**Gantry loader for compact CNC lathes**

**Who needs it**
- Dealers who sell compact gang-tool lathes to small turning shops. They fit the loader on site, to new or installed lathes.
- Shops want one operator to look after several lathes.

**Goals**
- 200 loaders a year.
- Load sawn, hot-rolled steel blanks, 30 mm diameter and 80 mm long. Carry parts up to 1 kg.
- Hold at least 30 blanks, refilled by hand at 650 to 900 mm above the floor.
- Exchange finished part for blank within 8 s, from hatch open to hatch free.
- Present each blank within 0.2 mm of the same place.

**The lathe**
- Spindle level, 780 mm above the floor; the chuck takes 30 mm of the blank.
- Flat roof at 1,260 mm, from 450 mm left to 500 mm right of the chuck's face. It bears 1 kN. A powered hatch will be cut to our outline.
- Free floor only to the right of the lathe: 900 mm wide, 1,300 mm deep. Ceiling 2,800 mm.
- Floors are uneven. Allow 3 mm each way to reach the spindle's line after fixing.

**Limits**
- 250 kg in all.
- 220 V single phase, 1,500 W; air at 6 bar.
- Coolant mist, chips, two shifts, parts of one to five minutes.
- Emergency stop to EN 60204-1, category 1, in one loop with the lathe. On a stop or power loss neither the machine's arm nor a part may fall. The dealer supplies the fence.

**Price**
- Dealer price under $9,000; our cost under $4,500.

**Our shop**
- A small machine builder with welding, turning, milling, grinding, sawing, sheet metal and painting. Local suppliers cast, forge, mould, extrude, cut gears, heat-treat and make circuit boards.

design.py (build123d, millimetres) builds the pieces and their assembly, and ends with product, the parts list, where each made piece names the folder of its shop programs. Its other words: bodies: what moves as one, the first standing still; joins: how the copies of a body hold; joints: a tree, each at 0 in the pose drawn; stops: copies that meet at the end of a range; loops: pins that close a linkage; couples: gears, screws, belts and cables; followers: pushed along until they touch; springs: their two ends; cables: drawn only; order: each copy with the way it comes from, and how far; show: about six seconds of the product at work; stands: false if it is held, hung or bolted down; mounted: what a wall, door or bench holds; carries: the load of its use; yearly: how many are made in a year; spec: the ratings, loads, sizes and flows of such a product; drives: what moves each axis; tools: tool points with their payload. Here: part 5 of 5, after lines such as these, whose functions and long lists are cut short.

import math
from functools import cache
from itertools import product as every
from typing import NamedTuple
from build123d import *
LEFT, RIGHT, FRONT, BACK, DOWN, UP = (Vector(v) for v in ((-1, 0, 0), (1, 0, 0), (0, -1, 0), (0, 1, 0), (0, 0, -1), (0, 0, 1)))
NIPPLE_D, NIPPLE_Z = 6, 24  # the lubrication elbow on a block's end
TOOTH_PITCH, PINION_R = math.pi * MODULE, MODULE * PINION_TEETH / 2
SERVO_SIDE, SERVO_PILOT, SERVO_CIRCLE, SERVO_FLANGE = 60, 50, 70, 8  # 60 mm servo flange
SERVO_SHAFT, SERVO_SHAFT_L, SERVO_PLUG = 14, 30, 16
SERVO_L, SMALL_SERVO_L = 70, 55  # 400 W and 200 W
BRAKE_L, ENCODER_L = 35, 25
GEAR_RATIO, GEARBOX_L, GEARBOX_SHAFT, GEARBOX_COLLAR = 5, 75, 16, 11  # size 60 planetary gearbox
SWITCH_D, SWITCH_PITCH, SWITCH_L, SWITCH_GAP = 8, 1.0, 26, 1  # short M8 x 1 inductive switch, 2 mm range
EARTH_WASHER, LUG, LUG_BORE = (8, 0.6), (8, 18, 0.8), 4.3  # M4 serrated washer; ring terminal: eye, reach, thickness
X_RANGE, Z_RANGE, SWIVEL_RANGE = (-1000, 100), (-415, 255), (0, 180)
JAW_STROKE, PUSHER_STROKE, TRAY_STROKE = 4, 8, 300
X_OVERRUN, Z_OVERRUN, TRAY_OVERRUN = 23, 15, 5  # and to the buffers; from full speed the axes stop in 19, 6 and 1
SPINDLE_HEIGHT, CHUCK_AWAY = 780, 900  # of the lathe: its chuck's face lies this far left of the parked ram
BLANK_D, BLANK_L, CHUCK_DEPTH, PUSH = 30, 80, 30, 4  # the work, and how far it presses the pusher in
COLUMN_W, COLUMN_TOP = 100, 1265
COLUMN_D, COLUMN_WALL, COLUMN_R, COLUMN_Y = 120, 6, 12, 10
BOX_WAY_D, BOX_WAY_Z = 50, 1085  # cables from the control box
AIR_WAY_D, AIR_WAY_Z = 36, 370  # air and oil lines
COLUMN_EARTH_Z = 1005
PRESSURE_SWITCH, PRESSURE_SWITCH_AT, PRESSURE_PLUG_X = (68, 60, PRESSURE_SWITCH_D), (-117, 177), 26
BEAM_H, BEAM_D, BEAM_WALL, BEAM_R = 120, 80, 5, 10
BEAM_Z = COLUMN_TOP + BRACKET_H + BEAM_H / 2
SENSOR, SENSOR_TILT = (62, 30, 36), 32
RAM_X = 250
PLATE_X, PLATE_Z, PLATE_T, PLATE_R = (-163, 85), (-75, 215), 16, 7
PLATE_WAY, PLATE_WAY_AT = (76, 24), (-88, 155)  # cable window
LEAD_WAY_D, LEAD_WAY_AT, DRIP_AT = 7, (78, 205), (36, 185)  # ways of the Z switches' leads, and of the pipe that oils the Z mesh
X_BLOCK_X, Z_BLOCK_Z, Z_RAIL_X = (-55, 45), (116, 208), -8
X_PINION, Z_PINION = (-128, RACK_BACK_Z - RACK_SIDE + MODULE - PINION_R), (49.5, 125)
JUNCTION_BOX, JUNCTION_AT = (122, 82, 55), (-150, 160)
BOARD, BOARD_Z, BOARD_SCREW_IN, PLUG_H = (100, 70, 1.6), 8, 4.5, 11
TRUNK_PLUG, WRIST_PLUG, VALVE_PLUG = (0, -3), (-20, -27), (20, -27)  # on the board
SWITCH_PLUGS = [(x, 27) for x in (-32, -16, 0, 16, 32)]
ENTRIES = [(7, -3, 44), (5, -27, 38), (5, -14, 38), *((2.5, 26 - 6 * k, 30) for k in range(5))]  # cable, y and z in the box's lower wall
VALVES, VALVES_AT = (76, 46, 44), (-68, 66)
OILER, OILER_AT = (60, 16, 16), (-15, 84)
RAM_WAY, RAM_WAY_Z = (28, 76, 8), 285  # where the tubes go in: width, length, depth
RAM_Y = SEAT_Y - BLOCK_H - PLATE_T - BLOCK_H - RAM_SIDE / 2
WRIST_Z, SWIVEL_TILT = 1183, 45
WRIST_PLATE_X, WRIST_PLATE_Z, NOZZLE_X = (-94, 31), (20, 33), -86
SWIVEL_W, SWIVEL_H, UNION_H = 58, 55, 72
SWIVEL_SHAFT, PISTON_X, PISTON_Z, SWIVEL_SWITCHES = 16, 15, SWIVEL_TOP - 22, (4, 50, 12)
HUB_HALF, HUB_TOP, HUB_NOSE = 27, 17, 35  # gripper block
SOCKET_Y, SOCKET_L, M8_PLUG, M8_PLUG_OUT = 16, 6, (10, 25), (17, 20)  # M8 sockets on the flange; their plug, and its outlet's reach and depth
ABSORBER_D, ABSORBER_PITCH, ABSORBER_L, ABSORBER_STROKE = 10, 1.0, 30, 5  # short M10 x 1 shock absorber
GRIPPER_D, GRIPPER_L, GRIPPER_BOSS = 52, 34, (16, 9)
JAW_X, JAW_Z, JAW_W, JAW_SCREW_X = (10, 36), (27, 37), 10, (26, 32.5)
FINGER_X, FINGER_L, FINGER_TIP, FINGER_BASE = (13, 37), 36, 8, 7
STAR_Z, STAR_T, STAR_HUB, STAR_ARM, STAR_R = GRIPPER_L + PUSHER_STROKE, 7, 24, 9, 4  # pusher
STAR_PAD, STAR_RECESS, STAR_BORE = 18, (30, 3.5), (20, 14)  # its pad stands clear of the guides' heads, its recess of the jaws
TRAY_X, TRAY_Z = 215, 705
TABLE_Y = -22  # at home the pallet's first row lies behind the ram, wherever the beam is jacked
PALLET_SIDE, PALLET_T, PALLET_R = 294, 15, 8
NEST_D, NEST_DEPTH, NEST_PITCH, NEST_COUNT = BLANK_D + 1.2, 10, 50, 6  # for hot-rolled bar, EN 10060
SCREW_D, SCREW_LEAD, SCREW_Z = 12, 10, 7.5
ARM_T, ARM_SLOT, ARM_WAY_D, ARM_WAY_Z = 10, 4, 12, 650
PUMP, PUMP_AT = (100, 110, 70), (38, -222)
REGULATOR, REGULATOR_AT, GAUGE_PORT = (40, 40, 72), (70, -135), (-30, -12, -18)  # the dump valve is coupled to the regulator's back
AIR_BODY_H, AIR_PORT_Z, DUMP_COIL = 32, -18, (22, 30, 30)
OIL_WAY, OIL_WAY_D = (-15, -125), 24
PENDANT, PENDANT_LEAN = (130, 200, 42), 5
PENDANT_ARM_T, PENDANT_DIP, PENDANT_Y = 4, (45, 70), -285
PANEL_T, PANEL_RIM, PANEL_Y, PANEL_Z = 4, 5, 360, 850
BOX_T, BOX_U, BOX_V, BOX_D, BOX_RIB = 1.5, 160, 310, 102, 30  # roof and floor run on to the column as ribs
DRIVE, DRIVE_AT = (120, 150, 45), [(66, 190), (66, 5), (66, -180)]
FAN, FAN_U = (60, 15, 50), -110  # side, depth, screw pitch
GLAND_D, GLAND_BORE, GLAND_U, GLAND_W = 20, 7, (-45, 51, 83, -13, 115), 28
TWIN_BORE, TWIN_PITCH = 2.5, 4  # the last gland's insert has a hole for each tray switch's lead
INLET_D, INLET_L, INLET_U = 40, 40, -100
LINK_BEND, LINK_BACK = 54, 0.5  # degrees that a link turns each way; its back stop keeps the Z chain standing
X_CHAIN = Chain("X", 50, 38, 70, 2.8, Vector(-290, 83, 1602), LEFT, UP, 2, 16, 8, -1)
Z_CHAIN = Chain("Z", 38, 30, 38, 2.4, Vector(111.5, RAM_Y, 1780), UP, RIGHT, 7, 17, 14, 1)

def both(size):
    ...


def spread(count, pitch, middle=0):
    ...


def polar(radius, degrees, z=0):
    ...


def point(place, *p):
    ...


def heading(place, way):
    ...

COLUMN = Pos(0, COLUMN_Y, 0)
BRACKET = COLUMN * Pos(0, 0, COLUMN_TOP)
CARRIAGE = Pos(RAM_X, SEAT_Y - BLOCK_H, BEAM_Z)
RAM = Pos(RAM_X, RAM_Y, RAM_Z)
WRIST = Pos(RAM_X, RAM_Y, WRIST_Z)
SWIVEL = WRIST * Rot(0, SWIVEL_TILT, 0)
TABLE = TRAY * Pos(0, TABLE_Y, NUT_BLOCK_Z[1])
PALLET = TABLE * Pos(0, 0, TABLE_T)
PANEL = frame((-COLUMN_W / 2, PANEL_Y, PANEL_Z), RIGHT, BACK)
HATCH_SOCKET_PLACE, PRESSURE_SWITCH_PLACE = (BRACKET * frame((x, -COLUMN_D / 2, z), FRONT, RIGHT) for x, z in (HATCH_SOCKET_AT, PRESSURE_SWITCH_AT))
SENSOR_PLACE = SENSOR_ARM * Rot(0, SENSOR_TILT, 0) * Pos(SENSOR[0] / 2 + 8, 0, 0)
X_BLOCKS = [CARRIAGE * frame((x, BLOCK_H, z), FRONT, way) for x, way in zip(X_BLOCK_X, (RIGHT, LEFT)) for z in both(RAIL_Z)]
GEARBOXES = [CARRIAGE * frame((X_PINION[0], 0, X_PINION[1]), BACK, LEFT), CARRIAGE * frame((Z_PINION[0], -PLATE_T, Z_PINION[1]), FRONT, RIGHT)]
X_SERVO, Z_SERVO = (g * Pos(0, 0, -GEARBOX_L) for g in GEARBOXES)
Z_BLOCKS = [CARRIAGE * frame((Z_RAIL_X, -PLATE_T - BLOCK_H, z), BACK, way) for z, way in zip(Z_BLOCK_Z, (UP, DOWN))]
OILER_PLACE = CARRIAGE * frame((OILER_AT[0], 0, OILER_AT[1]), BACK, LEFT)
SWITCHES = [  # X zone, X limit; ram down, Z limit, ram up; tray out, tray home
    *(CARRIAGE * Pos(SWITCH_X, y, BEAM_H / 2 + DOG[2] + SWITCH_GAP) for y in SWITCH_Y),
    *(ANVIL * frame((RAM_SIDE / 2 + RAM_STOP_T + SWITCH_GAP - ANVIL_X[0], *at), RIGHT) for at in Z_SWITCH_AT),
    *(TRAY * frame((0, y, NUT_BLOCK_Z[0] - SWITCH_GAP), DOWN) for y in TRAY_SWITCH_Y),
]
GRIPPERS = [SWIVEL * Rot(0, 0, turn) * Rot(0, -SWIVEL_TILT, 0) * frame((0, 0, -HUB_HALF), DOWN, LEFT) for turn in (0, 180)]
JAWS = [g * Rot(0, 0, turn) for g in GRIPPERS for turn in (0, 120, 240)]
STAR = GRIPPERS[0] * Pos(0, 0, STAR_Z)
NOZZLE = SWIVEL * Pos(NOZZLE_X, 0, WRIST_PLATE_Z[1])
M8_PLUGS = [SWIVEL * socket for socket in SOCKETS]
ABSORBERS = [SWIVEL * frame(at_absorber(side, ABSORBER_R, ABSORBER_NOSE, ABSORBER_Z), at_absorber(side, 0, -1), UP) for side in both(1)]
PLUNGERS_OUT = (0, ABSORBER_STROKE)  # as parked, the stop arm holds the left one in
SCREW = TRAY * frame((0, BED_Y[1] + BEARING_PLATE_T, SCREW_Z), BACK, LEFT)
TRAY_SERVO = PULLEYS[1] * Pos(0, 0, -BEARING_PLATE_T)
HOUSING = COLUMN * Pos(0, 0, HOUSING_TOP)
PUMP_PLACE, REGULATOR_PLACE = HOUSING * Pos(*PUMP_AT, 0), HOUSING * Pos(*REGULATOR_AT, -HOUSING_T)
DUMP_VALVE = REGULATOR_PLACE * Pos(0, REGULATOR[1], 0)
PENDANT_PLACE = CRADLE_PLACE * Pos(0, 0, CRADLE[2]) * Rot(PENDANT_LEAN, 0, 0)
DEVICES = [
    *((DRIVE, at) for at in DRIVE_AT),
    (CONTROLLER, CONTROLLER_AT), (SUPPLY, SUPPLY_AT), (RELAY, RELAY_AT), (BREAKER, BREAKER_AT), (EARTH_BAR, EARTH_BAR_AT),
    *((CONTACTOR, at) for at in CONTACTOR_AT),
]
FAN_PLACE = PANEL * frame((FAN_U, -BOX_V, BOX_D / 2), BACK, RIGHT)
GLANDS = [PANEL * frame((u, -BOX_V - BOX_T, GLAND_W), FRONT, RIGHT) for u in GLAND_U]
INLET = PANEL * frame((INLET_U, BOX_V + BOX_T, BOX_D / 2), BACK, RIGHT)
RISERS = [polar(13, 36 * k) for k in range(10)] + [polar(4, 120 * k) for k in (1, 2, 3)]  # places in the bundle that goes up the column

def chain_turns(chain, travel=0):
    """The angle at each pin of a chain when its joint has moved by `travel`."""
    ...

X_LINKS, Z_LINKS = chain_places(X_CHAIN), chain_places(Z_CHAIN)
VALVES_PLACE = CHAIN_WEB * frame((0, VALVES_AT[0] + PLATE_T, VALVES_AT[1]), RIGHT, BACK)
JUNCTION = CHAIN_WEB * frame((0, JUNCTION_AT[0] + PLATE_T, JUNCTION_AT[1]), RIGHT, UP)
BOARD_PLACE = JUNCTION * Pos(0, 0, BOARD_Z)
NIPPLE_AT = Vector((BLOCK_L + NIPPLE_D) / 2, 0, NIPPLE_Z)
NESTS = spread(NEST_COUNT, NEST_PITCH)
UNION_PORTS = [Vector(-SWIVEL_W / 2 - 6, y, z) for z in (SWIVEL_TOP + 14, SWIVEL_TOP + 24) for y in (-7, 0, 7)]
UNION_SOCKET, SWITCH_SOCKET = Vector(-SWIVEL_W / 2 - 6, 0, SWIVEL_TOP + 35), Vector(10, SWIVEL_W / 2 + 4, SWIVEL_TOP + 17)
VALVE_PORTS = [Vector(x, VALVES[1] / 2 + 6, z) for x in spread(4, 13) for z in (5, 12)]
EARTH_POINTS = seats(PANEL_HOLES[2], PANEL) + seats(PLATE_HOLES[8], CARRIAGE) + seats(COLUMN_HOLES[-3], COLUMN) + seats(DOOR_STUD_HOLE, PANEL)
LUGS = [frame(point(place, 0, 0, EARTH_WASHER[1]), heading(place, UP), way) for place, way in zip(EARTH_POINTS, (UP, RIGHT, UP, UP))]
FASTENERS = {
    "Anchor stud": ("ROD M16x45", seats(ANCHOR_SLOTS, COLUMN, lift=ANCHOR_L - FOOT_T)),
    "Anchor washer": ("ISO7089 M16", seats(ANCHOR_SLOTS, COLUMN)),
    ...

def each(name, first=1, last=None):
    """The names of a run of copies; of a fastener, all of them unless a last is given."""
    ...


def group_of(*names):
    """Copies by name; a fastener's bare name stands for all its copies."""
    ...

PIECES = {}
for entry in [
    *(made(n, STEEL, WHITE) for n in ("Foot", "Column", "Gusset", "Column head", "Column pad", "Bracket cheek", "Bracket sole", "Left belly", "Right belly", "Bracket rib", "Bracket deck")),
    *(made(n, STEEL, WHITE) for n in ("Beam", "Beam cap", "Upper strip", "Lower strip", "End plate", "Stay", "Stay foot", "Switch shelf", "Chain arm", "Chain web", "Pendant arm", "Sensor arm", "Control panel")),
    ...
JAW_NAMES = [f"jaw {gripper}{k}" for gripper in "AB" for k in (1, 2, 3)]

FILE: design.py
BODIES = {
    "frame": [],
    "carriage": group_of(
        "Carriage plate-1", each("Guide block", 1, 6), each("Gearbox plate", 1, 2), each("Gearbox case", 1, 2), "X servo stator-1", "X servo encoder-1", "Z servo stator-1", "Z servo brake-1",
        "Z servo encoder-1", "Anvil-1", "Top stop-1", "Buffer-4", "Switch shelf-1", each("Proximity switch", 1, 5), each("Switch nut", 1, 5), "Oil distributor-1", "Chain arm-1", "Chain web-1",
        "Valve manifold-1", "Junction box-1", "Junction lid-1", "Junction board-1", "Carriage cover-1", "X chain head-1", "Z chain foot-1", "Pinion guard-1", "Pinion hood-1",
        "Earth lock washer-2", "Earth lug-2", "Earth screw-2", "Datum pin", "X block screw", "Z block screw", "Gearbox screw", "Mesh washer", "Mesh screw", "Pinion guard screw", "Pinion hood screw",
        "Servo screw", "Anvil screw", "Top stop screw", "Switch shelf screw", "Distributor screw", "Chain arm screw", "Chain web screw", "X chain head screw", "Z chain foot screw", "Manifold screw",
        "Board screw", "Junction lid screw", "Junction box screw", "Carriage cover screw"),
    "ram": group_of(
        "Ram-1", "Ram cap-1", "Z rail-1", "Z rack-1", "Ram stop-1", "Buffer-3", "Ram lug-1", "Cam bar-1", "Switch dog-3", each("Bar spacer", 1, 5), "Z chain head-1", "Wrist adapter-1", "Wrist plate-1",
        "Blow nozzle-1", "Swivel body-1", "Swivel union-1", "Union lid-1", "Swivel switches-1", "Z rail screw", "Z rack screw", "Z chain head screw", "Ram stop screw", "Ram lug screw", "Cam bar screw",
        "Ram cap screw", "Adapter dowel", "Adapter screw", "Wrist plate screw", "Actuator screw", "Union screw", "Switch box screw", each("Absorber body", 1, 2), each("Absorber nut", 1, 2)),
    "wrist": group_of(
        "Swivel flange-1", "Gripper block-1", "Stop arm-1", each("Switch plug", 1, 2), each("Gripper body", 1, 2), each("Pusher guide", 1, 3), "Pusher spring-1",
        "Hub screw", "Stop arm screw", "Gripper screw", "Port seal"),
    **{f"plunger {k}": [f"Absorber plunger-{k}"] for k in (1, 2)},
    **{name: [f"Gripper jaw-{k}", f"Finger-{k}", *each("Finger screw", 2 * k - 1, 2 * k)] for k, name in enumerate(JAW_NAMES, 1)},
    "pusher": ["Pusher star-1"],
    "table": group_of("Tray table-1", "Pallet-1", "Nut block-1", "Ball nut-1", each("Buffer", 1, 2), each("Guide block", 7, 10), "Ball nut screw", "Table screw", "Nut block screw", "Pallet pin"),
    **{f"{axis} pinion": [f"{n}-{k}" for n in ("Gearbox output", "Pinion", "End washer", "Pinion screw")] for k, axis in enumerate("XZ", 1)},
    **{f"{axis} rotor": [f"{axis} servo rotor-1", f"Gearbox input-{k}"] for k, axis in enumerate("XZ", 1)},
    "tray screw": ["Ball screw-1", "Front bearing inner-1", "Rear bearing inner-1", "Screw pulley-1", "Pulley set screw-1", "End washer-3", "Pulley screw-1"],
    "tray rotor": ["Tray servo rotor-1", "Motor pulley-1", "Pulley set screw-2"],
    **{f"{c.name} link {k}": [f"{c.name} chain link-{k}"] for c in (X_CHAIN, Z_CHAIN) for k in range(1, c.links + 1)},
}


def joint(name, kind, on, moves, place, axis, **more):
    return {"name": name, "type": kind, "on": on, "moves": moves, "at": place.position, "axis": heading(place, axis), **more}


def chain_joints(chain, places, base):
    return [
        joint(f"{chain.name} link {k}", "hinge", f"{chain.name} link {k - 1}" if k > 1 else base, f"{chain.name} link {k}", places[k], FRONT, range=(-turn - LINK_BACK, LINK_BEND - turn), limp=True)
        for k, turn in enumerate(chain_turns(chain)[:-1], 1)
    ]


TO_WORK = HUB_HALF + STAR_Z + STAR_PAD - PUSH  # from the wrist's centre to the end of a gripped blank
AT_CHUCK = BLANK_L - CHUCK_DEPTH + TO_WORK - CHUCK_AWAY
BEFORE_CHUCK = AT_CHUCK + CHUCK_DEPTH + 20
JOINTS = [
    joint("X", "slide", "frame", "carriage", CARRIAGE, RIGHT, range=X_RANGE),
    joint("Z", "slide", "carriage", "ram", Z_BLOCKS[0], RIGHT, range=Z_RANGE, after={"X": BEFORE_CHUCK}),  # the full stroke is for the chuck: over the pallet the controller stops the ram above the blanks
    joint("swivel", "hinge", "ram", "wrist", SWIVEL * Pos(0, 0, WRIST_PLATE_Z[1]), UP, range=SWIVEL_RANGE),
    *(joint(f"plunger {k}", "slide", "ram", f"plunger {k}", place, UP, range=(-out, ABSORBER_STROKE - out)) for k, (place, out) in enumerate(zip(ABSORBERS, PLUNGERS_OUT), 1)),
    *(joint(name, "slide", "wrist", name, place * Pos(sum(JAW_X) / 2, 0, JAW_Z[0]), RIGHT, range=(0, JAW_STROKE)) for name, place in zip(JAW_NAMES, JAWS)),
    joint("pusher", "slide", "wrist", "pusher", STAR, DOWN, range=(0, PUSHER_STROKE)),
    joint("tray", "slide", "frame", "table", TABLE, FRONT, range=(-TRAY_OVERRUN, TRAY_STROKE + TRAY_OVERRUN)),  # from buffer to buffer
    *(joint(f"{axis} {part}", "hinge", "carriage", f"{axis} {part}", place, UP) for axis, place in zip("XZ", GEARBOXES) for part in ("pinion", "rotor")),
    joint("tray screw", "hinge", "frame", "tray screw", SCREW, UP),
    joint("tray rotor", "hinge", "frame", "tray rotor", TRAY_SERVO, UP),
    *chain_joints(X_CHAIN, X_LINKS, "frame"),
    *chain_joints(Z_CHAIN, Z_LINKS, "carriage"),
]
COUPLES = [
    *({"follows": f"{axis} pinion", "drive": axis, "ratio": -math.degrees(1 / PINION_R), "between": [f"Pinion-{k}", f"{axis} rack-1"]} for k, axis in enumerate("XZ", 1)),
    *({"follows": f"{axis} rotor", "drive": f"{axis} pinion", "ratio": GEAR_RATIO, "between": [f"Gearbox input-{k}", f"Gearbox output-{k}"], "unit": True} for k, axis in enumerate("XZ", 1)),
    {"follows": "tray screw", "drive": "tray", "ratio": 360 / SCREW_LEAD, "between": ["Ball screw-1", "Ball nut-1"], "unit": True},
    {"follows": "tray rotor", "drive": "tray screw", "between": ["Motor pulley-1", "Screw pulley-1"], "belt": "Belt-1"},
]
SERVO_TORQUE, SMALL_SERVO_TORQUE, OVERLOAD, SERVO_RPM = 1.27, 0.64, 3, 3000
RACK_FORCE, RACK_SPEED = round(SERVO_TORQUE * GEAR_RATIO * 0.95 / PINION_R * 1000), round(SERVO_RPM / 60 / GEAR_RATIO * 2 * math.pi * PINION_R)
SCREW_FORCE = round(SMALL_SERVO_TORQUE * 2 * math.pi * 0.85 / SCREW_LEAD * 1000)
# At 5 m/s2 X asks 160 N and Z 200 N of 335; the brake holds 360 N, nearly three times the loaded ram. The swivel asks 0.7 N m with one part.
# The absorbers stop the swivel and set both its ends; the actuator's own stops lie 5 degrees beyond, so its teeth take no blow.
DRIVES = [
    {"joint": "X", "by": ["X servo stator-1", "X servo rotor-1"], "rated": RACK_FORCE, "peak": OVERLOAD * RACK_FORCE, "speed": RACK_SPEED},
    {"joint": "Z", "by": ["Z servo stator-1", "Z servo rotor-1"], "rated": RACK_FORCE, "peak": OVERLOAD * RACK_FORCE, "speed": 800, "brake": True},
    {"joint": "swivel", "by": ["Swivel body-1", "Swivel flange-1"], "rated": 2.2, "peak": 2.2, "speed": 150},  # throttled: a half turn takes 1.2 s
    {"joint": "tray", "by": ["Tray servo stator-1", "Tray servo rotor-1"], "rated": SCREW_FORCE, "peak": OVERLOAD * SCREW_FORCE, "speed": 200},
    # 300 N on serrated fingers hold about 100 N; 1 kg at 5 m/s2 and the pusher ask 25. One piston and wedge move all three jaws
    *({"joint": name, "by": [f"Gripper body-{k // 3 + 1}", f"Gripper jaw-{k + 1}"], "rated": 100, "peak": 100, "speed": 40} for k, name in enumerate(JAW_NAMES)),
]


# ---------------------------------------------------------------- Cables, tubes and lines
def run(body, d, *corners):
    """A way along straight lines, bent at a little over three diameters."""
    corners = [Vector(c) for c in corners]
    ways = [(b - a).normalized() for a, b in zip(corners, corners[1:])]
    points = [[body, corners[0], ways[0]]]
    for corner, before, after in zip(corners[1:], ways, ways[1:]):
        tangent = 3.2 * d * math.tan(math.radians(before.get_angle(after) / 2))
        if tangent > 0.5:
            points += [[body, corner - before * tangent, before], [body, corner + after * tangent, after]]
    return points + [[body, corners[-1], ways[-1]]]


def lane(chain, places, across, level=0):
    """The way through a chain: where it enters, a point in each link, and where it leaves."""
    at = lambda place, x: point(place, x, 0, level) + BACK * across
    inside = [[f"{chain.name} link {k}", at(p, chain.pitch / 2), heading(p, RIGHT)] for k, p in enumerate(places[1:-1], 1)]
    return at(places[0], -chain.height / 2 - 30), inside, at(places[-1], chain.height / 2 + 30)


def cable(d, finish, *parts):
    return {"d": d, "finish": finish, "through": [p for part in parts for p in part]}


def terminal(device, end, u=0):
    """A terminal on a unit of the control box, and the point over it where the wiring runs."""
    size, at = DEVICES[device]
    return [point(PANEL, at[0] + u, at[1] + end * (size[1] / 2 - 8), w) for w in (size[2], BOX_D - 16)]


def jumper(d, finish, a, b):
    return cable(d, finish, run("frame", d, *a, *reversed(b)))


def riser(k):
    """Out of the control box by its cable entry, into the column, and up through its head."""
    off = RISERS[k]
    v = BOX_WAY_Z - PANEL_Z + off.Y
    return [point(PANEL, 75 - BOX_U, v, BOX_D - 16), point(PANEL, 35 - BOX_U, v, COLUMN_W / 2 + off.X), point(COLUMN, off.X, off.Y, BOX_WAY_Z + off.Y), point(BRACKET, off.X, off.Y, 55)]


def from_earth_bar(end, k):
    """To the cable entry."""
    foot, entry = terminal(7, end, 9)[0], riser(k)[1]
    return [foot, (entry.X, foot.Y, foot.Z), entry]


def on_carriage(*corners):
    return [point(CARRIAGE, *c) for c in corners]


def behind_beam(k, top):
    return [Vector(spread(9, 9)[k], BEAM_D / 2 + 10, z) for z in (BEAM_Z - 110, top)]


def trunk(k, d, finish, across, start, end):
    """From the frame through the X chain to the carriage."""
    enter, inside, leave = lane(X_CHAIN, X_LINKS, across)
    climb = behind_beam(k, BEAM_Z - 35)
    return cable(d, finish, run("frame", d, *start, *climb, (climb[1].X, enter.Y, enter.Z), enter), inside, run("carriage", d, leave, *end(leave)))


def through_plate(k, leave, x):
    """From the X chain's head round to the carriage plate's window, which it passes at x."""
    turn = leave.X + 27 + 6.5 * k
    return [(turn, leave.Y, leave.Z), (turn, 16 - 4 * k, WAY_Z), (RAM_X + x, -48 - 2 * k, WAY_Z)]


def down_carriage(k, leave, x, z):
    """Through the window and down between the valves and the ram's lug."""
    return through_plate(k, leave, x) + on_carriage((x, -55, PLATE_WAY_AT[1]), (x, -55, z))


def to_x_servo(k, x, socket_z):
    socket = point(X_SERVO, -9, SERVO_SIDE / 2 + SERVO_PLUG / 2, socket_z)
    return lambda leave: [*down_carriage(k, leave, x, socket.Z - BEAM_Z), (RAM_X + x, socket.Y, socket.Z), socket]


def to_z_servo(socket_z):
    socket = point(Z_SERVO, -9, SERVO_SIDE / 2 + SERVO_PLUG / 2, socket_z)
    return lambda leave: [leave + RIGHT * 12, leave + Vector(36, -4, 14), socket + LEFT * 14, socket]


def from_board(k, plug, z):
    """From a plug on the junction board out through the box's lower wall, and down to a height of the carriage."""
    _, y, w = ENTRIES[k]
    return [point(BOARD_PLACE, *plug, BOARD[2] + PLUG_H), point(JUNCTION, *plug, w), point(JUNCTION, -45, y, w), point(JUNCTION, z - JUNCTION_AT[1], y, w)]


def switch_lead(k):
    """All go through the plate's window; those of the Z switches first pass to the plate's back."""
    tail, x, z = point(CARRIAGE.inverse() * SWITCHES[k], 0, 0, SWITCH_L), PLATE_WAY_AT[0] - 30, spread(5, 3, PLATE_WAY_AT[1])[k]
    if k < 2:
        way = [(tail.X, tail.Y, z), (x, 20, z)]
    else:
        hole, back = Vector(*LEAD_WAY_AT) + polar(1.6, 120 * k), 8 + 3 * k
        way = [(LEAD_WAY_AT[0] + 1, tail.Y, tail.Z), (hole.X, -40, hole.Y), (hole.X, back, hole.Y), (x, back, hole.Y), (x, back, z)]
    dip = [(x - 6 - 3 * k, -101, height) for height in (112, 86)]
    return cable(2.5, SIGNAL, run("carriage", 2.5, *on_carriage(tail, *way, (x, -30, z), *dip), *reversed(from_board(3 + k, SWITCH_PLUGS[k], 86))))


def gripper_lead(gripper, plug, side):
    outlet = [point(plug, M8_PLUG_OUT[0] + out, side * 1.3, M8_PLUG_OUT[1]) for out in (11, 0)]
    return cable(2.5, SIGNAL, run("wrist", 2.5, *(point(gripper, 0, side * out, 10) for out in (GRIPPER_D / 2 + 2, 44)), *outlet))

def oil_lines():
    """From the distributor to the six guide blocks of the carriage; two copper pipes drip on the meshes."""
    (x, z), low, middle = OILER_AT, OILER_AT[1] - OILER[1] / 2, sum(X_BLOCK_X) / 2
    line = lambda finish, *corners: cable(4, finish, run("carriage", 4, *on_carriage(*corners)))
    outlet = lambda k: [(x + 9 * k - 9, y, z) for y in (OILER[2], 30 + 6 * k)]
    nipples = [point(CARRIAGE.inverse() * b, NIPPLE_AT) for b in X_BLOCKS + Z_BLOCKS]
    lines = [line(OIL, (n.X, n.Y, low), n + UP * NIPPLE_D / 2) for n in nipples[1:4:2]]
    lines += [line(OIL, (middle + side, n.Y, low), (middle + side, n.Y, 0), (n.X, n.Y, -20), n + UP * NIPPLE_D / 2) for n, side in zip(nipples[:4:2], both(2.5))]
    lines += [line(OIL, *outlet(k), (n.X, 30 + 6 * k, n.Z), n + BACK * NIPPLE_D / 2) for k, n in enumerate(nipples[4:])]
    x_mesh = [(middle, 2.5, low), (middle, 2.5, -8), (X_BLOCK_X[0], 20, -8), (X_PINION[0] + PINION_R + 3, 20, -8)]
    z_mesh = [*outlet(2), (x + 9, 42, DRIP_AT[1]), *((DRIP_AT[0], y, DRIP_AT[1]) for y in (42, -PLATE_T - 21))]
    return [*lines, line("copper", *x_mesh), line("copper", *z_mesh)]


def to_wrist(k, d, finish, start, end):
    """From the carriage through the Z chain and down inside the ram."""
    across, level = spread(4, 6)[k // 2], both(4.5)[k % 2]
    enter, inside, leave = lane(Z_CHAIN, Z_LINKS, across, level)
    off = polar(6.3, 51 * k) if k < 7 else Vector()
    way_in = [leave + DOWN * (50 - 2 * level), point(RAM, off.X - 8, across, RAM_WAY_Z - 30 + 2 * level), point(RAM, off.X, off.Y, RAM_WAY_Z - 100)]
    return cable(d, finish, run("carriage", d, *start, enter + DOWN * 14, enter), inside, run("ram", d, leave, *way_in, *end(off)))


def to_union(port):
    end = point(SWIVEL, port)
    return lambda off: [(RAM_X + off.X, RAM_Y + off.Y, end.Z + end.X - RAM_X - off.X), point(SWIVEL, port + LEFT * 14), end]


def to_nozzle(off):
    return [point(WRIST, off.X, off.Y, 166), point(WRIST, -58, 0, 142), point(NOZZLE, -32, 0, 5), point(NOZZLE, -11, 0, 5)]


def from_valve(k):
    return [point(VALVES_PLACE, VALVE_PORTS[k] + BACK * rise) for rise in (0, 14)]


def from_pump(x, z):
    mouth = point(PUMP_PLACE, x, PUMP[1] / 2, z)
    way = point(HOUSING, OIL_WAY[0] + x / 4 + 6, OIL_WAY[1], z)
    return [mouth, way, (way.X, way.Y, AIR_WAY_Z - 5), point(COLUMN, x / 4, -COLUMN_D / 2, AIR_WAY_Z - 5), point(COLUMN, x / 4, -25, AIR_WAY_Z - 5)]


def from_lug(k):
    return [point(LUGS[k], LUG[1] + out, 0, z) for out, z in ((0, 2), (12, 2), (12, 30))]


def to_pendant(gland, d, way, *end):
    """Hangs from the pendant, passes round the column, and goes up through a gland."""
    low = GLANDS[gland].position + DOWN * 90
    return cable(d, POWER, run("frame", d, *way, (way[-1][0], 110, low.Z - 5), low, point(GLANDS[gland], 0, 0, -22), point(PANEL, GLAND_U[gland], -262, BOX_D - 14), *reversed(end)))


def in_bracket(rise, *end):
    """From the column's head through the left rib to a switch on the cheek."""
    return [*(point(BRACKET, x, 0, PRESSURE_SWITCH_AT[1] - 10 + rise) for x in (-15, -65)), *end]


def tray_switch_lead(k):
    """Back under the bed, down beside the column, and up through a gland."""
    tail, off, gland = point(SWITCHES[5 + k], 0, 0, SWITCH_L), spread(2, TWIN_PITCH)[k], GLANDS[4]
    way = [(tail.X, tail.Y, ARM_WAY_Z), *[(tail.X, 40, ARM_WAY_Z)] * (k == 0), (75, 90 + off, ARM_WAY_Z), (75, 90 + off, 455), (gland.position.X, gland.position.Y + off, 455)]
    return cable(2.5, SIGNAL, run("frame", 2.5, tail, *way, point(gland, off, 0, -22), point(PANEL, GLAND_U[4] + off, -275, BOX_D - 12), *reversed(terminal(3, -1, 40 + off))))


def to_tray_servo(gland, socket_z, low):
    socket, mouth = point(TRAY_SERVO, 9, SERVO_SIDE / 2 + SERVO_PLUG / 2, socket_z), GLANDS[gland].position
    return [mouth + UP * (BOX_T + BOX_V + DRIVE_AT[2][1] - DRIVE[1] / 2), (mouth.X, mouth.Y, low), (85, socket.Y, low), (85, socket.Y, socket.Z), socket]


WAY_Z = BEAM_Z + PLATE_WAY_AT[1]
PENDANT_TAIL = point(PENDANT_PLACE, 0, -PENDANT[1] / 2 - 25, PENDANT[2] / 2)
AIR_OUT, AIR_IN = point(DUMP_VALVE, -32, 0, AIR_PORT_Z), point(REGULATOR_PLACE, 0, -32, AIR_PORT_Z)
DUMP_PLUG, OIL_IN = point(DUMP_VALVE, -DUMP_COIL[0] / 2, 0, -AIR_BODY_H - 17), point(OILER_PLACE, 17, 0, OILER[2])
AIR_TAP = point(DUMP_VALVE, *GAUGE_PORT)
POWER, SIGNAL, AIR, OIL, EARTH = "black rubber", "dark grey plastic", "#5c9a6a plastic", "white plastic", "green plastic"
# Supply rails:
#   220 V single phase, 7 A: conduit from the lathe's main switch > inlet > 10 A breaker > two contactors in series > the three servo drives (2.8 A each, 9 A peak); breaker > 24 V supply.
#   Earth: inlet > earth bar > a lug each on the welded box, its door, the column and the carriage; drives, supply and motors by a core of their cables.
#   24 V, 4.5 A, of which 2.8 are used: supply > controller, safety relay, fan, Z brake; relay > contactor coils, dump valve, valve outputs; controller > pendant, oil pump, junction board (fused at 0.5 A).
#   Air, 6 bar: hose > filter-regulator > dump valve > 8 mm line > valve manifold > seven 4 mm tubes; the eighth port is plugged. The dump valve's gauge port > pressure switch.
#     Two tubes feed the swivel's pistons; four go through its ring grooves and shaft, the O-rings and the gripper block; one feeds the nozzle.
#     Without current the 5/3 valves shut both lines of their cylinder, so that wrist and jaws stay where they are.
#   Oil: pump > distributor > the six guide blocks of the carriage and both meshes. The slow tray is greased by hand, at the elbows on its blocks.
# Loads, their drivers and cables:
#   X, Z and tray motors: drives 1, 2, 3, by 4 x 0.75 mm2 cables; their absolute encoders: the same drives, by shielded cables. Each drive's own resistor takes what its motor gives back.
#   Z brake: drive 2's brake output through the safety relay, by a pair in the Z motor cable.
#   X zone, X limit, ram-down, Z limit and ram-up switches: junction board > trunk cable > controller inputs. The zone signal goes on to the lathe, through the inlet, and holds off spindle and slide.
#   Four gripper switches > two M8 plugs > slip rings, and two swivel switches > a socket on the union: wrist cable > junction board > trunk cable > controller inputs.
#   Valves, two coils each for swivel, gripper A and gripper B, and one for blow-off: controller outputs > trunk cable > junction board.
#   Tray home and tray limit switches, pressure switch, part sensor (a pallet is on the table) and the socket of the lathe's hatch: controller, by their own leads.
#   Stop button: its own cable > safety relay, in one loop with the lathe's through the inlet. At once the relay drops the dump valve and the valves' supply, and has the controller brake the axes.
#     Drive 2 is set to drop the Z brake as soon as the ram stands, and to hold the ram while the brake closes.
#     After 0.3 s the relay drops each drive's safe torque off, the brake's line and both contactors; it resets only if their mirror contacts have closed.
CABLES = [
    trunk(0, 7, POWER, -24, terminal(0, -1, -40) + riser(0), to_x_servo(0, -92, 14 - SERVO_L)),
    trunk(1, 6, SIGNAL, -16.5, terminal(0, -1, -20) + riser(2), to_x_servo(1, -83, -SERVO_L - ENCODER_L / 2)),
    trunk(2, 7, SIGNAL, -9, terminal(3, -1, -20) + riser(4), lambda leave: [*down_carriage(2, leave, -101, 60), *reversed(from_board(0, TRUNK_PLUG, 60))]),
    trunk(3, 4, OIL, -2.5, from_pump(-45, 25) + [point(COLUMN, 0, 0, AIR_WAY_Z + 300), riser(10)[-1]], lambda leave: [*through_plate(3, leave, 0)[:2], (OIL_IN.X, -20, WAY_Z), (OIL_IN.X, -20, OIL_IN.Z), OIL_IN]),
    trunk(
        4, 8, AIR, 4.5, [AIR_OUT, (2, AIR_OUT.Y, AIR_OUT.Z), point(COLUMN, 2, -COLUMN_D / 2, AIR_WAY_Z + 4), point(COLUMN, 2, -10, AIR_WAY_Z + 4), riser(7)[-1]],
        lambda leave: [*down_carriage(4, leave, -74, 49), *on_carriage((-74, -140, 49)), *(point(VALVES_PLACE, -VALVES[0] / 2 - out, -17, 8) for out in (34, 0))]),
    trunk(5, 8, POWER, 13.5, terminal(1, 1, -40) + riser(6), to_z_servo(-SERVO_L - BRAKE_L / 2)),
    trunk(6, 6, SIGNAL, 22, terminal(1, 1, -20) + riser(8), to_z_servo(-SERVO_L - BRAKE_L - ENCODER_L / 2)),
    trunk(7, 3, EARTH, 27, from_earth_bar(1, 11) + riser(11)[2:], lambda leave: [leave + RIGHT * 14, point(LUGS[1], LUG[1] + 14, 0, 60), *reversed(from_lug(1))]),
    *oil_lines(),
    *(to_wrist(k, 4, AIR, from_valve(k), to_union(port)) for k, port in enumerate(UNION_PORTS)),
    to_wrist(6, 4, AIR, from_valve(6), to_nozzle),
    to_wrist(7, 5, SIGNAL, from_board(1, WRIST_PLUG, 80) + on_carriage((-90, -96, 80), (-90, -96, 118)), to_union(UNION_SOCKET)),
    cable(5, SIGNAL, run("carriage", 5, *from_board(2, VALVE_PLUG, 70), point(VALVES_PLACE, -25, 4, ENTRIES[2][2]))),
    *(switch_lead(k) for k in range(5)),
    *(gripper_lead(g, plug, side * y) for g, side in zip(GRIPPERS, (1, -1)) for plug, y in zip(M8_PLUGS, (-1, 1))),
    cable(3, SIGNAL, run("ram", 3, *(point(SWIVEL, SWIVEL_W / 2 + 2, y, PISTON_Z) for y in (SWIVEL_SWITCHES[1] / 2, 48)), *(point(SWIVEL, SWITCH_SOCKET.X, y, SWITCH_SOCKET.Z) for y in (48, SWITCH_SOCKET.Y)))),
    *(tray_switch_lead(k) for k in range(2)),
    cable(4, SIGNAL, run("frame", 4, *terminal(3, 1, 25), *riser(1), *behind_beam(8, BEAM_Z - 18), (545, 50, BEAM_Z - 18), point(SENSOR_PLACE, -15, 290, -SENSOR[2] / 2), point(SENSOR_PLACE, -15, SENSOR[1] / 2, -SENSOR[2] / 2))),
    cable(4, SIGNAL, run("frame", 4, *terminal(3, 1, 32), *riser(3), *in_bracket(8, point(HATCH_SOCKET_PLACE, 0, 0, -45), HATCH_SOCKET_PLACE.position))),
    cable(4, SIGNAL, run("frame", 4, *terminal(3, 1, 39), *riser(5), *in_bracket(-8, *(point(PRESSURE_SWITCH_PLACE, PRESSURE_PLUG_X, 0, z) for z in (-35, 1))))),
    cable(4, AIR, run("frame", 4, AIR_TAP, (11, AIR_TAP.Y, AIR_TAP.Z), *(point(COLUMN, 9, y, AIR_WAY_Z - 4) for y in (-COLUMN_D / 2 - 8, -5)), riser(12)[-1], *in_bracket(0, point(PRESSURE_SWITCH_PLACE, 0, 0, -45), PRESSURE_SWITCH_PLACE.position))),
    cable(4, SIGNAL, run("frame", 4, *from_pump(-25, 40), *reversed(riser(9)[:-1]), *reversed(terminal(3, 1, 18)))),
    cable(4, SIGNAL, run("frame", 4, DUMP_PLUG, (0, DUMP_PLUG.Y, DUMP_PLUG.Z), point(COLUMN, 0, -32, DUMP_PLUG.Z), *reversed(riser(7)[:-1]), *reversed(terminal(5, 1, -3)))),
    cable(7, POWER, run("frame", 7, *to_tray_servo(1, 14 - SMALL_SERVO_L, 480))),
    cable(6, SIGNAL, run("frame", 6, *to_tray_servo(2, -SMALL_SERVO_L - ENCODER_L / 2, 468))),
    to_pendant(0, 6, [PENDANT_TAIL + LEFT * 3, (PENDANT_TAIL.X, PENDANT_Y, 800), (-12, -200, 640), (-72, -110, 450)], *terminal(5, 1)),
    to_pendant(3, 6, [PENDANT_TAIL + RIGHT * 3, (PENDANT_TAIL.X + 7, PENDANT_Y, 830), (12, PENDANT_Y, 750), (14, -260, 670), (-20, -200, 545), (-82, -110, 455)], *terminal(3, -1)),
    cable(8, POWER, run("frame", 8, AIR_IN, AIR_IN + FRONT * 35, (100, -215, 300), (55, -215, 245), (-60, -215, 230))),
    cable(32, POWER, run("frame", 32, point(INLET, 0, 0, INLET_L), INLET.position + UP * 130, INLET.position + Vector(-170, -145, 166))),
    cable(7, POWER, run("frame", 7, point(INLET, 0, 0, -9), point(INLET, 0, 0, -36), point(PANEL, -62, 265, BOX_D - 16), *reversed(terminal(6, 1)))),
    cable(6, SIGNAL, run("frame", 6, point(INLET, -9, 0, -9), point(INLET, -9, 0, -32), *reversed(terminal(3, 1, -30)))),
    cable(6, SIGNAL, run("frame", 6, point(INLET, 0, 9, -9), point(INLET, 0, 9, -30), point(PANEL, -112, 190, BOX_D - 8), *reversed(terminal(5, 1, 4)))),
    cable(3, EARTH, run("frame", 3, point(INLET, 9, 0, -9), point(INLET, 9, 0, -22), *reversed(terminal(7, 1)))),
    cable(3, EARTH, run("frame", 3, *from_earth_bar(-1, 10), point(COLUMN, RISERS[10].X, 115, BOX_WAY_Z + RISERS[10].Y), point(COLUMN, 0, 115, COLUMN_EARTH_Z + LUG[1] + 12), *reversed(from_lug(2)[:2]))),
    *(jumper(3, EARTH, terminal(7, -1, u), from_lug(k)) for k, u in ((0, 0), (3, -9))),
    jumper(6, POWER, terminal(6, -1), terminal(8, 1)),
    jumper(6, POWER, terminal(8, -1), terminal(9, -1)),
    jumper(4, POWER, terminal(6, -1, 10), terminal(4, -1, 30)),
    *(jumper(6, POWER, terminal(9, 1, 12 * k - 12), terminal(k, 1 if k != 1 else -1, 20)) for k in range(3)),
    *(jumper(4, SIGNAL, terminal(3, -1, 10 * k + 10), terminal(k, -1 if k != 2 else 1, 45)) for k in range(3)),
    *(jumper(4, SIGNAL, terminal(5, -1, 4 * k - 4), terminal(k, -1, 0)) for k in range(3)),  # safe torque off
    jumper(4, SIGNAL, terminal(5, 1, 8), terminal(3, -1, -43)),  # stop signal, and the supply of the valve outputs
    *(jumper(3, SIGNAL, terminal(5, 1, -8), terminal(k, 1, -18)) for k in (8, 9)),  # mirror contacts
    *(wire for u, colour in zip(both(1.5), ("red plastic", "blue plastic")) for wire in [
        jumper(2.5, colour, terminal(4, 1, u - 30), terminal(3, -1, u - 35)),
        jumper(2.5, colour, terminal(4, -1, u - 30), terminal(5, 1, u - 7)),
        *(jumper(2.5, colour, terminal(5, -1, u + 7), terminal(k, -1, u - 14)) for k in (8, 9)),
        jumper(2.5, colour, terminal(5, 1, u + 7), terminal(1, -1, u - 45)),
        cable(2.5, colour, run("frame", 2.5, point(FAN_PLACE, u, 0, FAN[1]), point(FAN_PLACE, u, 0, FAN[1] + 16), point(PANEL, FAN_U + u, -255, BOX_D - 16), *reversed(terminal(4, -1, u - 15)))),
    ]),
]


# ---------------------------------------------------------------- Order of assembly
def put(way, travel, *names):
    return [{"put": group_of(*names), "from": way, "travel": travel}]


def start(*names):
    return [{"put": group_of(*names)}]


def drive(name, first=1, last=None, travel=45):
    """Fasteners go in along their own axes, those of one direction together."""
    ways = {}
    for k, copy in enumerate(each(name, first, last), first - 1):
        ways.setdefault(tuple(round(v, 6) + 0.0 for v in heading(FASTENERS[name][1][k], UP)), []).append(copy)
    return [step for way, names in ways.items() for step in put(way, travel, names)]


def aside(name, *steps):
    return [{"group": name, "steps": [step for part in steps for step in part]}]


def chain_steps(chain):
    # The side plates are sprung open and snap over the next link's pins; the chain is bought made up
    links = each(f"{chain.name} chain link", 1, chain.links)
    return [{"put": links[k::2], "in_place": "opened"} for k in (0, 1)]


def gear_unit(k):
    out = heading(GEARBOXES[k - 1], UP)
    return aside(
        f"gear unit {k}", start(f"Gearbox case-{k}", f"Gearbox output-{k}", f"Gearbox input-{k}"), put(out, 40, f"Gearbox plate-{k}"), drive("Gearbox screw", 4 * k - 3, 4 * k),
        put(out, 30, f"Pinion-{k}"), put(out, 10, f"End washer-{k}"), drive("Pinion screw", k, k))


def earth_point(k):
    out = heading(EARTH_POINTS[k - 1], UP)
    return put(out, 10, f"Earth lock washer-{k}") + put(out, 10, f"Earth lug-{k}") + (drive("Earth screw", k, k) if k < 4 else drive("Earth nut", k - 3, k - 3, 15))


def by_door(names, *moves):
    """Into the control box by its opening; the moves count from the place outward."""
    return [{"put": group_of(names), "path": [*moves, RIGHT * BOX_D]}]


def leveller(k):
    return aside(f"leveller {k}", start(f"Levelling screw-{k}"), put(DOWN, 45, f"Levelling nut-{k}")) + put(UP, 30, f"@leveller {k}")


def absorber_steps(k):
    back = heading(ABSORBERS[k - 1], DOWN)
    return put(back, 35, f"Absorber body-{k}", f"Absorber plunger-{k}") + put(back, 15, f"Absorber nut-{k}")


def gripper_steps(k):
    out = heading(GRIPPERS[k - 1], UP)
    return drive("Port seal", 2 * k + 3, 2 * k + 4, 10) + put(out, 30, f"Gripper body-{k}", each("Gripper jaw", 3 * k - 2, 3 * k)) + drive("Gripper screw", 3 * k - 2, 3 * k) + put(out, 20, each("Finger", 3 * k - 2, 3 * k)) + drive("Finger screw", 6 * k - 5, 6 * k)


ALONG_SWIVEL = heading(SWIVEL, UP)

ORDER = [step for part in [
    aside("column", start("Foot-1"), put(UP, 30, "Column-1"), put(BACK, 90, "Gusset-1", "Gusset-3"), put(FRONT, 90, "Gusset-2", "Gusset-4"), put(UP, 30, "Column head-1"), put(FRONT, 30, "Column pad-1"), drive("Column dowel")),
    start("@column"), *map(leveller, range(1, 5)), drive("Anchor stud", travel=50), drive("Anchor washer"), drive("Anchor nut"), put(BACK, 20, "Cable grommet-1"), put(FRONT, 20, "Air line grommet-1"), earth_point(3),
    aside("bracket", start("Bracket cheek-2"), put(FRONT, 30, "Bracket sole-1"), put(FRONT, 120, each("Bracket rib", 1, 2)), put(FRONT, 120, "Left belly-1", "Right belly-1"), put(FRONT, 30, "Bracket cheek-1"), put(UP, 30, "Bracket deck-1")),
    put(UP, 40, "@bracket"), drive("Column screw", travel=270),
    aside("beam", start("Beam-1"), put(LEFT, 30, "Beam cap-1"), put(RIGHT, 30, "Beam cap-2"), put(FRONT, 30, "Upper strip-1", "Lower strip-1")),
    put(UP, 40, "@beam"), drive("Beam washer", travel=140), drive("Beam screw", travel=140), put(BACK, 30, each("Jack block", 1, 2)), drive("Jack block screw"), drive("Push screw"), drive("Pull screw"),
    put(FRONT, 40, each("X rail", 1, 2), "X rack-1"), drive("X rail screw"), drive("X rack screw"), put(RIGHT, 340, each("Guide block", 1, 4)),
    gear_unit(1),
    aside(
        "carriage", start("Carriage plate-1"), drive("Datum pin"), put(BACK, 100, "@gear unit 1"), drive("Mesh washer", 1, 4), drive("Mesh screw", 1, 4), put(LEFT, 20, "Pinion guard-1"), drive("Pinion guard screw"),
        put(BACK, 30, "Oil distributor-1"), drive("Distributor screw"), put(FRONT, 30, "Top stop-1"), drive("Top stop screw"), put(DOWN, 15, "Buffer-4"), earth_point(2)),
    put(FRONT, 60, "@carriage"), drive("X block screw"),
    put(FRONT, 50, "X servo stator-1", "X servo rotor-1", "X servo encoder-1"), drive("Servo screw", 1, 4, 110),
    put(UP, 40, each("X stop", 1, 2), each("Switch dog", 1, 2), "Zone cam-1"), drive("X stop screw"), drive("Dog screw"), put(RIGHT, 15, "X buffer-1"), put(LEFT, 15, "X buffer-2"),
    put(BACK, 30, "Switch shelf-1"), drive("Switch shelf screw"), put(UP, 40, each("Proximity switch", 1, 2)), put(UP, 20, each("Switch nut", 1, 2)),
    aside("valves", start("Chain web-1"), put(RIGHT, 30, "Valve manifold-1"), drive("Manifold screw")),
    put(FRONT, 30, "@valves"), drive("Chain web screw"), put(RIGHT, 20, "Z chain foot-1"), drive("Z chain foot screw"),
    aside("junction", start("Junction box-1"), put(RIGHT, 55, "Junction board-1"), drive("Board screw", travel=55), put(RIGHT, 20, "Junction lid-1"), drive("Junction lid screw")),
    put(RIGHT, 30, "@junction"), drive("Junction box screw"),
    aside(
        "ram", start("Ram-1"), put(BACK, 30, "Z rail-1", "Z rack-1"), drive("Z rail screw"), drive("Z rack screw"), put(UP, 620, each("Guide block", 5, 6)), put(UP, 20, "Ram cap-1"), drive("Ram cap screw"),
        put(RIGHT, 30, "Ram stop-1"), drive("Ram stop screw"), put(DOWN, 15, "Buffer-3"), put(LEFT, 30, "Ram lug-1"), drive("Ram lug screw"),
        put(RIGHT, 15, each("Bar spacer", 1, 5)), put(FRONT, 40, "Cam bar-1", "Switch dog-3"), drive("Cam bar screw")),
    put(FRONT, 160, "@ram"), drive("Z block screw"),  # the rail holds its two blocks in line; they are pushed against the datum pins and screwed from behind, above the beam
    put(LEFT, 20, "Z chain head-1"), drive("Z chain head screw"),
    gear_unit(2), put(RIGHT, 90, "@gear unit 2"), drive("Mesh washer", 5, 8), drive("Mesh screw", 5, 8), put(RIGHT, 60, "Pinion hood-1"), drive("Pinion hood screw"),
    put(BACK, 50, "Z servo stator-1", "Z servo rotor-1", "Z servo brake-1", "Z servo encoder-1"), drive("Servo screw", 5, 8, 140),
    aside("anvil", start("Anvil-1"), put(LEFT, 30, each("Proximity switch", 3, 5)), put(LEFT, 20, each("Switch nut", 3, 5))), put(RIGHT, 50, "@anvil"), drive("Anvil screw"),
    aside("adapter", start("Wrist adapter-1"), drive("Adapter dowel")), put(DOWN, 30, "@adapter"), drive("Adapter screw"),
    aside(
        "swivel", start("Wrist plate-1"), put(ALONG_SWIVEL, 20, "Blow nozzle-1"), put(ALONG_SWIVEL, 40, "Swivel body-1", "Swivel flange-1", "Swivel union-1", "Union lid-1"),
        drive("Actuator screw"), drive("Union screw", travel=90), put(heading(SWIVEL, RIGHT), 20, "Swivel switches-1"), drive("Switch box screw")),
    [{"put": ["@swivel"], "path": [-ALONG_SWIVEL * 12, FRONT * 90]}], drive("Wrist plate screw"),
    aside("gripper block", start("Gripper block-1"), put(ALONG_SWIVEL, 20, "Stop arm-1"), drive("Stop arm screw"), drive("Port seal", 1, 4, 10)),
    put(-ALONG_SWIVEL, 20, "@gripper block"), drive("Hub screw", travel=70), absorber_steps(1), absorber_steps(2),
    gripper_steps(1), gripper_steps(2), [{"put": [f"Switch plug-{k}"], "path": [-ALONG_SWIVEL * (SOCKET_L + 1), way * 30]} for k, way in ((1, FRONT), (2, BACK))],
    put(DOWN, 45, "Pusher spring-1"), put(DOWN, 40, "Pusher star-1"), put(DOWN, 45, each("Pusher guide", 1, 3)),
    aside("trough", start("Chain trough-1"), drive("Trough nut")), put(BACK, 30, "@trough"), drive("Trough screw"), put(UP, 40, "X chain foot-1"), drive("X chain foot screw"),
    aside("chain arm", start("Chain arm-1"), put(DOWN, 20, "X chain head-1"), drive("X chain head screw")), put(BACK, 30, "@chain arm"), drive("Chain arm screw"),
    chain_steps(X_CHAIN), chain_steps(Z_CHAIN),
    put(UP, 700, "Carriage cover-1"), drive("Carriage cover screw"),  # it lifts off again with the beam cover in place
    aside("pressure switch", start("Pressure switch-1"), put(RIGHT, 20, "Pressure switch plug-1"), drive("Plug screw")),
    put(FRONT, 50, "Hatch socket-1"), put(FRONT, 50, "@pressure switch"), drive("Bracket switch screw", travel=55),
    put(LEFT, 20, "End plate-1"), put(RIGHT, 20, "End plate-2"), drive("End plate screw"),
    aside("stay", start("Stay foot-1"), put(UP, 20, "Stay-1")), put(LEFT, 40, "@stay"), drive("Stay screw"),
    aside("sensor", start("Sensor arm-1"), put(heading(SENSOR_PLACE, DOWN), 20, "Part sensor-1"), drive("Sensor screw")), put(RIGHT, 40, "@sensor"), drive("Sensor arm screw"),
    aside("cover", start("Beam cover-1"), put(FRONT, 20, "Pane stud"), put(BACK, 20, "Amber pane-1"), drive("Pane nut")), put(FRONT, 110, "@cover"), drive("Beam cover screw"),
    aside("tray bracket", start("Tray saddle-1"), put(DOWN, 20, "Tray arm-1"), put(DOWN, 80, each("Tray rib", 1, 2))), put(FRONT, 90, "@tray bracket"), drive("Tray arm washer"), drive("Tray arm screw"),
    put(DOWN, 30, each("Proximity switch", 6, 7)), put(DOWN, 20, each("Switch nut", 6, 7)),
    aside("bed", start("Tray bed-1"), drive("Bed dowel")), put(UP, 30, "@bed"), drive("Bed screw"), put(UP, 30, each("Tray rail", 1, 2)), drive("Tray rail screw"), put(BACK, 320, each("Guide block", 7, 10)),
    aside("fixed end", start("Rear bearing plate-1"), put(BACK, 15, "Rear bearing inner-1", "Rear bearing outer-1"), put(BACK, 30, "Bearing retainer-1"), drive("Retainer screw")),
    aside(  # a sleeve presses each bearing on by its inner ring, with the screw's other end bare on the anvil and its middle steadied
        "screw", start("Ball screw-1", "Ball nut-1"), put(BACK, 140, "Nut block-1"), drive("Ball nut screw"), put(FRONT, 15, "Buffer-1"), put(BACK, 15, "Buffer-2"),
        put(BACK, 50, "@fixed end"), put(FRONT, 15, "Front bearing inner-1", "Front bearing outer-1")),
    [{"put": ["@screw"], "path": [BACK * 4.5, UP * 200]}], drive("Bearing plate screw", 3, 4), put(FRONT, 20, "Front bearing plate-1"), drive("Bearing plate screw", 1, 2),
    put(BACK, 30, "Screw pulley-1"), put(BACK, 10, "End washer-3"), drive("Pulley screw"),
    put(FRONT, 40, "Tray servo stator-1", "Tray servo rotor-1", "Tray servo encoder-1"), drive("Tray servo nut"), drive("Tray servo screw", travel=110), put(BACK, 30, "Motor pulley-1"), drive("Pulley set screw", travel=20),
    [{"put": ["Belt-1"], "in_place": "threaded"}], put(BACK, 40, "Belt guard-1"), drive("Guard screw"),  # the endless belt goes on with the motor pulley while the servo is slid up
    put(UP, 30, "Screw cover-1"), drive("Screw cover screw"), put(UP, 30, "Tray table-1"), drive("Table screw"), drive("Nut block screw"), drive("Pallet pin"), put(UP, 30, "Pallet-1"),
    aside("air housing", start("Air housing-1"), drive("Pump nut"), put(UP, 20, "Oil line grommet-1"), put(DOWN, 20, "Filter regulator-1"), put(DOWN, 20, "Dump valve-1"), drive("Regulator screw")),
    put(FRONT, 80, "@air housing"), drive("Housing screw"),
    put(UP, 20, "Oil pump-1", "Oil pump cap-1"), drive("Pump screw"),
    put(FRONT, 30, "Pendant arm-1"), drive("Pendant arm screw"), put(RIGHT, 30, "Pendant cradle-1"), drive("Cradle screw"), put(heading(PENDANT_PLACE, BACK), 30, "Pendant-1", "Stop button-1"),
    aside("box", start("Control box-1"), drive("Door nut", travel=110)),
    aside(
        "controls", start("Control panel-1"), put(RIGHT, 30, "@box"), put(UP, 20, "Box roof-1"), put(DOWN, 20, "Box floor-1"),
        by_door("Fan-1", UP * 40, BACK * 30), put(DOWN, 20, "Air filter-1"), put(BACK, 20, "Air filter-2"), drive("Fan screw"), by_door("Filter nut", FRONT * 50),
        put(DOWN, 20, each("Cable gland", 1, 4), "Twin gland-1"), by_door(each("Gland nut", 1, 5), UP * 50, FRONT * 10),
        put(UP, 20, "Mains inlet-1"), by_door("Inlet nut-1", DOWN * 50, BACK * 10), put(FRONT, 20, "Cable entry-1"), by_door("Entry nut-1", BACK * 50),
        put(RIGHT, 110, each("Servo drive", 1, 3), "Motion controller-1", "Power supply-1", "Safety relay-1", each("Contactor", 1, 2), "Breaker-1", "Earth bar-1"), drive("Device screw", travel=110), earth_point(1)),
    put(BACK, 120, "@controls"), drive("Panel screw"),
    aside("door", start("Control door-1"), put(RIGHT, 20, "Earth stud-1"), earth_point(4), put(LEFT, 20, "Door gasket-1")), put(RIGHT, 20, "@door"), drive("Door screw"),
] for step in part]


def joined(kind, piece, *others):
    return [[piece, other, kind] for other in group_of(*others)]


JOINS = [  # All welds are MAG fillet welds; those of the control box run all round.
    *joined("weld", "Column-1", "Foot-1", "Column head-1", "Column pad-1", each("Gusset", 1, 4)),
    *joined("weld", "Foot-1", each("Gusset", 1, 4)),
    *(j for cheek in each("Bracket cheek", 1, 2) for j in joined("weld", cheek, "Bracket sole-1", "Left belly-1", "Right belly-1", "Bracket deck-1")),
    *joined("weld", "Bracket cheek-2", each("Bracket rib", 1, 2)),
    *joined("weld", "Beam-1", each("Beam cap", 1, 2), "Upper strip-1", "Lower strip-1"),
    *joined("weld", "Stay-1", "Stay foot-1"),
    *joined("weld", "Tray saddle-1", "Tray arm-1", each("Tray rib", 1, 2)),
    *joined("weld", "Tray arm-1", each("Tray rib", 1, 2)),
    *joined("weld", "Control panel-1", "Control box-1", "Box roof-1", "Box floor-1"),
    *joined("weld", "Control box-1", "Box roof-1", "Box floor-1"),
    *joined("glue", "Control door-1", "Door gasket-1"),
    *joined("press", "Column head-1", "Column dowel"),
    *joined("press", "Carriage plate-1", "Datum pin"),
    *joined("press", "Tray bed-1", "Bed dowel"),
    *joined("press", "Wrist adapter-1", "Adapter dowel"),
    *joined("press", "Tray table-1", "Pallet pin"),
    *joined("press", "Beam cover-1", "Pane stud"),
    *joined("press", "Chain trough-1", "Trough nut"),
    *joined("press", "Air housing-1", "Pump nut"),
    *joined("press", "Control box-1", "Door nut"),
    *joined("press", "Control door-1", "Earth stud-1"),
    *joined("press", "Ball screw-1", "Front bearing inner-1", "Rear bearing inner-1"),
    *joined("rests", "Pallet-1", "Tray table-1"),
    *joined("rests", "Pendant-1", "Pendant cradle-1"),
]


def slide(chain, since, to, seconds):
    """A move of X or Z, a link at a time, so that the chain rolls with it."""
    count, parked, steps = math.ceil(abs(to - since) / chain.pitch), chain_turns(chain), []
    for k in range(1, count + 1):
        at = since + (to - since) * k / count
        turns = chain_turns(chain, at)
        apex = next(i for i, turn in enumerate(chain_turns(chain, at - (to - since) / count / 2)) if turn > 30) + 1
        links = {f"{chain.name} link {i + 1}": turns[i] - parked[i] for i in range(chain.links) if i not in (apex, apex + 1)}
        steps.append({"move": {chain.name: at, **links}, "seconds": seconds / count, "steady": True})
    return steps


def jaws(gripper, to):
    return {name: to for name in JAW_NAMES if gripper in name}


PICK_X, PICK_ROW = TRAY_X + NEST_PITCH / 2 - RAM_X, 3
PICK_Z = PALLET.position.Z + PALLET_T - NEST_DEPTH + BLANK_L + TO_WORK - WRIST_Z
CLEAR_Z, SPINDLE_Z, GRIP = Z_RANGE[1] - 5, SPINDLE_HEIGHT - WRIST_Z, BLANK_D / 2 - FINGER_X[0]
SHOW = [
    {"move": {"tray": TABLE_Y + NESTS[PICK_ROW] - RAM_Y, **jaws("A", JAW_STROKE), **jaws("B", JAW_STROKE)}, "seconds": 0.75},
    *slide(X_CHAIN, 0, PICK_X, 0.05),
    *slide(Z_CHAIN, 0, PICK_Z, 0.35),
    {"move": {"pusher": PUSH, **jaws("A", GRIP)}, "seconds": 0.1},
    *slide(Z_CHAIN, PICK_Z, CLEAR_Z, 0.7),
    *slide(X_CHAIN, PICK_X, BEFORE_CHUCK, 0.7),
    *slide(Z_CHAIN, CLEAR_Z, SPINDLE_Z, 0.85),
    *slide(X_CHAIN, BEFORE_CHUCK, AT_CHUCK, 0.1),
    {"move": jaws("B", GRIP), "seconds": 0.1},
    *slide(X_CHAIN, AT_CHUCK, BEFORE_CHUCK, 0.1),
    {"move": {"swivel": 180}, "seconds": 1.2},
    *slide(X_CHAIN, BEFORE_CHUCK, AT_CHUCK, 0.1),
    {"move": {"pusher": 0, **jaws("A", JAW_STROKE)}, "seconds": 0.1},
    *slide(X_CHAIN, AT_CHUCK, BEFORE_CHUCK, 0.1),
    *slide(Z_CHAIN, SPINDLE_Z, CLEAR_Z, 0.85),
    *slide(X_CHAIN, BEFORE_CHUCK, PICK_X, 0.7),
    *slide(Z_CHAIN, CLEAR_Z, PICK_Z, 0.7),
    {"move": jaws("B", JAW_STROKE), "seconds": 0.1},
    *slide(Z_CHAIN, PICK_Z, 0, 0.35),
    *slide(X_CHAIN, PICK_X, 0, 0.05),
    {"move": {"swivel": 0, "tray": 0, **jaws("A", 0), **jaws("B", 0)}, "seconds": 1.2},
]

product = {
    "name": "Gantry loader for a CNC lathe",
    "yearly": 200,
    "pieces": PIECES,
    "bodies": BODIES,
    "joins": JOINS,
    "joints": JOINTS,
    "couples": COUPLES,
    "loops": [{"between": [f"{c.name} link {c.links}", body], "at": places[-1].position, "axis": BACK} for c, places, body in ((X_CHAIN, X_LINKS, "carriage"), (Z_CHAIN, Z_LINKS, "ram"))],
    "followers": [{"joint": f"plunger {k}", "between": [f"Absorber plunger-{k}", "Stop arm-1"], "toward": 1} for k in (1, 2)],
    "stops": [
        {"joint": "pusher", "at": 0, "between": ["Pusher star-1", "Pusher guide-1"]}, {"joint": "pusher", "at": PUSHER_STROKE, "between": ["Pusher star-1", "Gripper body-1"]},
        *({"joint": "swivel", "at": end, "between": ["Stop arm-1", f"Absorber plunger-{k}"]} for k, end in enumerate(SWIVEL_RANGE, 1)),
    ],
    "springs": [{"copy": "Pusher spring-1", "from": ["wrist", point(GRIPPERS[0], 0, 0, GRIPPER_L)], "to": ["pusher", point(STAR, 0, 0, STAR_BORE[1])]}],
    "drives": DRIVES,
    "tools": [{"on": f"Gripper body-{k}", "at": point(g, 0, 0, JAW_Z[1] + FINGER_L), "payload_kg": 1} for k, g in enumerate(GRIPPERS, 1)],
    "cables": CABLES,
    "order": ORDER,
    "show": SHOW,
    "carries": [{"on": ["Pallet-1"], "newtons": 160}],  # 36 steel blanks, 30 x 80
    "stands": False,
    "mounted": group_of("Foot-1", "Anchor stud"),  # the stay's foot is also held, by two M8 in the lathe's roof
    "spec": {"grams": 193000, "volts": 220, "watts": 1500},
}
